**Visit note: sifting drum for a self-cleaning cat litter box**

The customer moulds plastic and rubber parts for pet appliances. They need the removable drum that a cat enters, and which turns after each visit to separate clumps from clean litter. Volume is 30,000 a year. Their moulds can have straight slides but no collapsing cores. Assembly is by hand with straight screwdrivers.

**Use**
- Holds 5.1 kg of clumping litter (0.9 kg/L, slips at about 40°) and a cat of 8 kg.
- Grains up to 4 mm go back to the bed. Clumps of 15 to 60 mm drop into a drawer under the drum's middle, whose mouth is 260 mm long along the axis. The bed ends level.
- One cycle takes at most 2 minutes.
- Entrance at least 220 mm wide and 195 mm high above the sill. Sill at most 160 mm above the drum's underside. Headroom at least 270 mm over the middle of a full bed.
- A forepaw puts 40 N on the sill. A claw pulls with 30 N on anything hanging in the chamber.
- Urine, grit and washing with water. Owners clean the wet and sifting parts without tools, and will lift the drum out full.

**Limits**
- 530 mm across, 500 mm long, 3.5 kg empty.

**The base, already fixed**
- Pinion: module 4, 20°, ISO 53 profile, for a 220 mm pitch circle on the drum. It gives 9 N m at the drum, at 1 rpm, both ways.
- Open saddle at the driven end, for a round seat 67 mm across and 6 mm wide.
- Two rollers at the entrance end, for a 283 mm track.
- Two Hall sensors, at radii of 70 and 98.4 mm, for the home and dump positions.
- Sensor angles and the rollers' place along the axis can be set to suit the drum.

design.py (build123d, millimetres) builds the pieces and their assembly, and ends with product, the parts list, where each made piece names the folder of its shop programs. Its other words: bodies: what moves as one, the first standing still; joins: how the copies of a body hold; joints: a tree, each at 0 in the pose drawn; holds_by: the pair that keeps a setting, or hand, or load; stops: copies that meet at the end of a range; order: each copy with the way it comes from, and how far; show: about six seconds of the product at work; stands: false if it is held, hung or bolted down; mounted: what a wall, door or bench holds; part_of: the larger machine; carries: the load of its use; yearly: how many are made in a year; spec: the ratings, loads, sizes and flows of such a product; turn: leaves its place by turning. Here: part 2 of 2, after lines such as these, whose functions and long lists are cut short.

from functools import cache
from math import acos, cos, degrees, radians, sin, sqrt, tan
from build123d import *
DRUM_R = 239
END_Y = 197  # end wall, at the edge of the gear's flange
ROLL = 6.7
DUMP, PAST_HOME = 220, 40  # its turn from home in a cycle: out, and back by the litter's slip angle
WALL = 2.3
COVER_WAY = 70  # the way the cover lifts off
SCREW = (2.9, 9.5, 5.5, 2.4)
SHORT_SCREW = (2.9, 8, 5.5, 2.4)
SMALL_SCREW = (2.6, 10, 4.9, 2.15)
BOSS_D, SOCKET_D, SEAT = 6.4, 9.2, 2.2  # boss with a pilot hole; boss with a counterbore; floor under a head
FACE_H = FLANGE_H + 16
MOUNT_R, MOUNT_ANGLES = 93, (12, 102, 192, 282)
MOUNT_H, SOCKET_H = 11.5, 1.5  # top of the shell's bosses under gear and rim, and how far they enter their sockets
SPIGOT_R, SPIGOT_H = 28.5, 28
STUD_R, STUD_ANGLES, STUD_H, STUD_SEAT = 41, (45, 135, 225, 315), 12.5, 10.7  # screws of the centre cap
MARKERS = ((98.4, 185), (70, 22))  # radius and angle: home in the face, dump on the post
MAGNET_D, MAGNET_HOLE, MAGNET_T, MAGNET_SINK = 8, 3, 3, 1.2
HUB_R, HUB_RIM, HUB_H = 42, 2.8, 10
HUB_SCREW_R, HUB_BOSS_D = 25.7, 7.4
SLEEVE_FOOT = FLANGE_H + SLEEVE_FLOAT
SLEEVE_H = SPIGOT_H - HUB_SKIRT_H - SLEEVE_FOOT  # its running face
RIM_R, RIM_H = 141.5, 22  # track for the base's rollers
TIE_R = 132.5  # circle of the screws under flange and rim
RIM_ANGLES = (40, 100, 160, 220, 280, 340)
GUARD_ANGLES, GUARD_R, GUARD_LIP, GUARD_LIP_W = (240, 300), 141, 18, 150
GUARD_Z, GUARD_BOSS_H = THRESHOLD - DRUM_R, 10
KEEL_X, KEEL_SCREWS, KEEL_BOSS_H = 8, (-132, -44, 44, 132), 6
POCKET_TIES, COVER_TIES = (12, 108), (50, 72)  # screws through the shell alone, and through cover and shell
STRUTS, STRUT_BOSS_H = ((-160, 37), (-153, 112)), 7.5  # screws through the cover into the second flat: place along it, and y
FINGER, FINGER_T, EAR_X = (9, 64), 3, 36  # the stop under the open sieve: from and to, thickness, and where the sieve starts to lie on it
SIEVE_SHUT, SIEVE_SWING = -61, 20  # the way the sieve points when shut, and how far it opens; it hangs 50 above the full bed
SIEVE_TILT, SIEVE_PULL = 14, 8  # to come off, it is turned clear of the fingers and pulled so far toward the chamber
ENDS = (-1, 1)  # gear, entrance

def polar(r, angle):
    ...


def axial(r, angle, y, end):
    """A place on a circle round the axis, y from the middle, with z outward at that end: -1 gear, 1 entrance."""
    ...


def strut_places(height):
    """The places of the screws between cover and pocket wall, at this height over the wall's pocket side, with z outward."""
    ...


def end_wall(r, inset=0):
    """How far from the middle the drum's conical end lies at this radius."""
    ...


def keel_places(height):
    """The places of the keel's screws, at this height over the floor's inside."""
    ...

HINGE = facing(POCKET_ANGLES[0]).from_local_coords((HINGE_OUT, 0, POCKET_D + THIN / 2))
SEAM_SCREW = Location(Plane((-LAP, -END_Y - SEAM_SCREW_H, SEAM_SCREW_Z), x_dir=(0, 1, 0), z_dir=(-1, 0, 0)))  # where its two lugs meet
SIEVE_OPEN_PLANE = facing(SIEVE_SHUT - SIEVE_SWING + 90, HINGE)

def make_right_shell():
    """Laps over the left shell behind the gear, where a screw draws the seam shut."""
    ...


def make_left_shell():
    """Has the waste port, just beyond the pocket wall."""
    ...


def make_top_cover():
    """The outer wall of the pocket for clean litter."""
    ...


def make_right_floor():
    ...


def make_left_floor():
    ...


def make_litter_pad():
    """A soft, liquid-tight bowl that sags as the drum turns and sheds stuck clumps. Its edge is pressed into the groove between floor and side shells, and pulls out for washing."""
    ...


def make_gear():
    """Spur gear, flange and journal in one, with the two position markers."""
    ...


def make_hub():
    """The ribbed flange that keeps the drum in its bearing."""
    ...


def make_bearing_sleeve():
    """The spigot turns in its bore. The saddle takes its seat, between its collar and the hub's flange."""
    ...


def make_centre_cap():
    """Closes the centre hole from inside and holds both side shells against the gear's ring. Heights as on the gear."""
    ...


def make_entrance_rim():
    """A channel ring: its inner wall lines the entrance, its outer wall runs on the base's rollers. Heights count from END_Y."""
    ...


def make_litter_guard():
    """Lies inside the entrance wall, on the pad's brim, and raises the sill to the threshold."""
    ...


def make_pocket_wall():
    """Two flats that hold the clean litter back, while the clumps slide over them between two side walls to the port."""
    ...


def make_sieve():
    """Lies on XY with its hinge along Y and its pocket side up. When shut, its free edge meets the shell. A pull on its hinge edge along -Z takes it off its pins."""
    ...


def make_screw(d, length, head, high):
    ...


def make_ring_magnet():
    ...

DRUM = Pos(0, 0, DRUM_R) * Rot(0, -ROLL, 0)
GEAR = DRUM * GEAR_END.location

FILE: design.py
if __name__ == "__main__":
    screw, short_screw, small_screw = (make_screw(*size) for size in (SCREW, SHORT_SCREW, SMALL_SCREW))
    magnet = make_ring_magnet()
    assembly = Compound(children=[
        GEAR * Pos(0, 0, SLEEVE_FOOT) * make_bearing_sleeve(),  # Bearing sleeve-1
        DRUM * make_right_floor(),  # Right floor-1
        DRUM * make_left_floor(),  # Left floor-1
        DRUM * make_litter_pad(),  # Litter pad-1
        DRUM * make_right_shell(),  # Right shell-1
        DRUM * make_left_shell(),  # Left shell-1
        DRUM * make_top_cover(),  # Top cover-1
        DRUM * make_pocket_wall(),  # Pocket wall-1
        DRUM * SIEVE_OPEN_PLANE.location * make_sieve(),  # Sieve-1
        DRUM * make_litter_guard(),  # Litter guard-1
        DRUM * axial(0, 0, END_Y, 1) * make_entrance_rim(),  # Entrance rim-1
        GEAR * make_centre_cap(),  # Centre cap-1
        GEAR * make_gear(),  # Gear-1
        GEAR * Pos(0, 0, SPIGOT_H) * make_hub(),  # Hub-1
        *[GEAR * Pos(*polar(*marker), FACE_H - MAGNET_SINK - MAGNET_T) * magnet for marker in MARKERS],  # Ring magnet
        *[GEAR * Pos(*polar(*marker), FACE_H - MAGNET_SINK) * screw for marker in MARKERS],  # Magnet screw
        *[DRUM * seat * short_screw for seat in keel_places(KEEL_BOSS_H + SEAT)],  # Floor screw
        DRUM * SEAM_SCREW * Pos(0, 0, SEAT + 0.8) * screw,  # Seam screw-1
        *[DRUM * axial(TIE_R, a, end_wall(TIE_R), end) * screw for a in POCKET_TIES for end in ENDS],  # Pocket screw
        *[DRUM * axial(TIE_R, a, end_wall(TIE_R), end) * screw for end in ENDS for a in COVER_TIES],  # Cover screw
        *[DRUM * seat * screw for seat in strut_places(STRUT_BOSS_H + SEAT)],  # Strut screw
        *[DRUM * axial(TIE_R, a, end_wall(TIE_R), 1) * screw for a in GUARD_ANGLES],  # Guard screw
        *[DRUM * axial(TIE_R, a, END_Y + MOUNT_H + SEAT, 1) * screw for a in RIM_ANGLES],  # Rim screw
        *[GEAR * Pos(*polar(MOUNT_R, a), MOUNT_H + SEAT) * screw for a in MOUNT_ANGLES],  # Gear screw
        *[GEAR * Pos(*polar(STUD_R, a), STUD_SEAT) * small_screw for a in STUD_ANGLES],  # Cap screw
        *[GEAR * Pos(*polar(HUB_SCREW_R, 90 * k), SPIGOT_H + SEAT) * small_screw for k in range(4)],  # Hub screw
    ])


def place(*point):
    return list((DRUM * Pos(*point)).position)


def way(angle, length=1):
    x, z = polar(length, angle + ROLL)
    return [x, 0, z]


def copies(name, last, first=1):
    return [f"{name}-{k}" for k in range(first, last + 1)]


def moulded(folder, finish="#f0f0f0 plastic", material="ABS"):
    return {"folder": folder, "material": material, "finish": finish}


def tapping(size):
    return {"bought": f"TAPPING {size[0]}x{size[1]}", "material": "stainless steel 304", "finish": "stainless steel"}


BACK, FRONT = [0, -1, 0], [0, 1, 0]
product = {
    "name": "Sifting drum of a self-cleaning cat litter box",
    "part_of": "self-cleaning cat litter box",
    "yearly": 30000,
    "pieces": {
        "Right shell": moulded("right_shell"),
        "Left shell": moulded("left_shell"),
        "Top cover": moulded("top_cover"),
        "Right floor": moulded("right_floor"),
        "Left floor": moulded("left_floor"),
        "Entrance rim": moulded("entrance_rim"),
        "Litter guard": moulded("litter_guard"),
        "Centre cap": moulded("centre_cap"),
        "Pocket wall": moulded("pocket_wall"),
        "Sieve": moulded("sieve", "#b9bcc0 plastic"),
        "Litter pad": moulded("litter_pad", "#6f7174 rubber", "silicone"),
        "Gear": moulded("gear", "#e4501f plastic"),
        "Hub": moulded("hub", "#cdcdcd plastic", "acetal (POM)"),
        "Bearing sleeve": moulded("bearing_sleeve", "#cdcdcd plastic", "acetal (POM)"),
        "Ring magnet": {"bought": "ring magnet 8 x 3 x 3, magnetised along, neodymium", "material": "neodymium magnet", "finish": "nickel", "grams": 0.97},
        **{f"{name} screw": tapping(SCREW) for name in ("Magnet", "Seam", "Pocket", "Cover", "Strut", "Guard", "Rim", "Gear")},
        "Floor screw": tapping(SHORT_SCREW),
        "Cap screw": tapping(SMALL_SCREW),
        "Hub screw": tapping(SMALL_SCREW),
    },
    "bodies": {
        "bearing": ["Bearing sleeve-1"],
        "drum": ["Right shell-1", "Left shell-1", "Top cover-1", "Right floor-1", "Left floor-1", "Litter pad-1", "Pocket wall-1", "Litter guard-1",
                 "Entrance rim-1", "Centre cap-1", "Gear-1", "Hub-1", *copies("Ring magnet", 2), *copies("Magnet screw", 2),
                 *copies("Floor screw", 4), "Seam screw-1", *copies("Pocket screw", 4), *copies("Cover screw", 4), *copies("Strut screw", 4), *copies("Guard screw", 2),
                 *copies("Rim screw", 6), *copies("Gear screw", 4), *copies("Cap screw", 4), *copies("Hub screw", 4)],
        "sieve": ["Sieve-1"],
    },
    # No supply, motor or cable is in the drum. The base's 12 V worm gear motor turns it by a pinion and holds it, and its Hall sensors read the magnets.
    "joins": [["Right shell-1", "Right floor-1", "snap"], ["Left shell-1", "Left floor-1", "snap"], ["Top cover-1", "Right shell-1", "snap"],
              ["Sieve-1", "Pocket wall-1", "snap"]],  # the sieve's clips turn freely on the pins once they have snapped over them
    "joints": [
        {"name": "drum", "type": "hinge", "on": "bearing", "moves": "drum", "at": place(0, -END_Y - SLEEVE_FOOT - SLEEVE_H / 2, 0), "axis": FRONT},
        {"name": "sieve", "type": "hinge", "on": "drum", "moves": "sieve", "at": place(*HINGE), "axis": BACK, "range": [0, SIEVE_SWING], "holds_by": "load"},
    ],
    "stops": [{"joint": "sieve", "at": 0, "between": ["Sieve-1", "Pocket wall-1"]},
              {"joint": "sieve", "at": SIEVE_SWING, "between": ["Sieve-1", "Right shell-1"]}],
    "carries": [{"on": ["Litter pad-1"], "newtons": 130}],  # 5.1 kg of litter and a cat of 8 kg
    "mounted": ["Bearing sleeve-1"],  # the entrance rim also lies on two rollers of the base, which take half the load
    "stands": False,  # in use it lies in the base; by itself it rolls
    "order": [
        {"put": ["Right shell-1"]},
        {"put": ["Pocket wall-1"], "from": way(180), "travel": 220},
        {"put": ["Pocket screw-1"], "from": BACK, "travel": 20},
        {"put": ["Pocket screw-2"], "from": FRONT, "travel": 20},
        {"group": "floor", "steps": [
            {"put": ["Right floor-1"]},
            {"put": ["Left floor-1"], "from": way(90), "travel": 120},
            {"put": copies("Floor screw", 4), "from": way(90), "travel": 20},
            {"put": ["Litter pad-1"], "from": way(90), "travel": 110}]},
        {"put": ["@floor"], "from": way(180), "travel": 220},
        {"put": ["Left shell-1"], "from": way(180), "travel": 250},
        {"put": ["Seam screw-1"], "from": way(180), "travel": 20},
        {"put": ["Pocket screw-3"], "from": BACK, "travel": 20},
        {"put": ["Pocket screw-4"], "from": FRONT, "travel": 20},
        {"put": ["Top cover-1"], "from": way(COVER_WAY), "travel": 150},
        {"put": copies("Cover screw", 2), "from": BACK, "travel": 20},
        {"put": copies("Cover screw", 4, 3), "from": FRONT, "travel": 20},
        {"put": copies("Strut screw", 4), "from": way(COVER_WAY), "travel": 30},
        {"put": ["Litter guard-1"], "path": [[0, -20, 0], way(90, 100), [0, 80, 0]]},
        {"put": copies("Guard screw", 2), "from": FRONT, "travel": 20},
        {"put": ["Entrance rim-1"], "from": FRONT, "travel": 30},
        {"put": copies("Rim screw", 6), "from": FRONT, "travel": 30},
        {"group": "gear", "steps": [
            {"put": ["Gear-1"]},
            {"put": copies("Ring magnet", 2), "from": BACK, "travel": 20},
            {"put": copies("Magnet screw", 2), "from": BACK, "travel": 20}]},
        {"put": ["@gear"], "from": BACK, "travel": 30},
        {"put": copies("Gear screw", 4), "from": BACK, "travel": 30},
        {"put": ["Centre cap-1"], "path": [[0, 20, 0], way(90, 40), [0, 420, 0]]},
        {"put": copies("Cap screw", 4), "from": BACK, "travel": 30},
        {"put": ["Bearing sleeve-1"], "from": BACK, "travel": 30},
        {"put": ["Hub-1"], "from": BACK, "travel": 20},
        {"put": copies("Hub screw", 4), "from": BACK, "travel": 30},
        {"put": ["Sieve-1"], "turn": {"at": place(*HINGE), "axis": BACK, "angle": SIEVE_TILT},
         "path": [way(SIEVE_SHUT - SIEVE_SWING + SIEVE_TILT - 90, SIEVE_PULL), way(SIEVE_SHUT - SIEVE_SWING, FINGER[1] - EAR_X), way(190, 40), way(150, 130), [0, 430, 0]]},
    ],
    "show": [
        {"move": {"drum": ROLL + 33, "sieve": SIEVE_SWING}, "seconds": 0.6},
        {"move": {"drum": ROLL + 200}, "seconds": 1.7},
        {"move": {"drum": ROLL + DUMP, "sieve": 0}, "seconds": 0.5},
        {"move": {"drum": ROLL + 180, "sieve": SIEVE_SWING}, "seconds": 0.6},
        {"move": {"drum": ROLL + 33}, "seconds": 1.5},
        {"move": {"drum": ROLL - PAST_HOME, "sieve": 0}, "seconds": 0.8},
        {"move": {"drum": ROLL}, "seconds": 0.5},
    ],
    "spec": {"grams": 2800, "size": [2 * DRUM_R, 2 * END_Y + RIM_H + SPIGOT_H + HUB_H, 2 * DRUM_R],
             "loads": [{"joint": "drum", "newton_metres": 9},  # lifts a stuck bed of 5.1 kg
                       {"on": "Litter guard-1", "newtons": 40, "way": way(270), "at": place(0, END_Y - WALL - GUARD_LIP / 2, GUARD_Z)},  # a forepaw
                       # A claw pulls the open sieve against its stops. A push as hard swings it shut, where the shell bears its free edge
                       {"on": "Sieve-1", "newtons": 30, "way": way(180), "at": place(*SIEVE_OPEN_PLANE.from_local_coords((EAR_X, 0, 0)))}]},
}
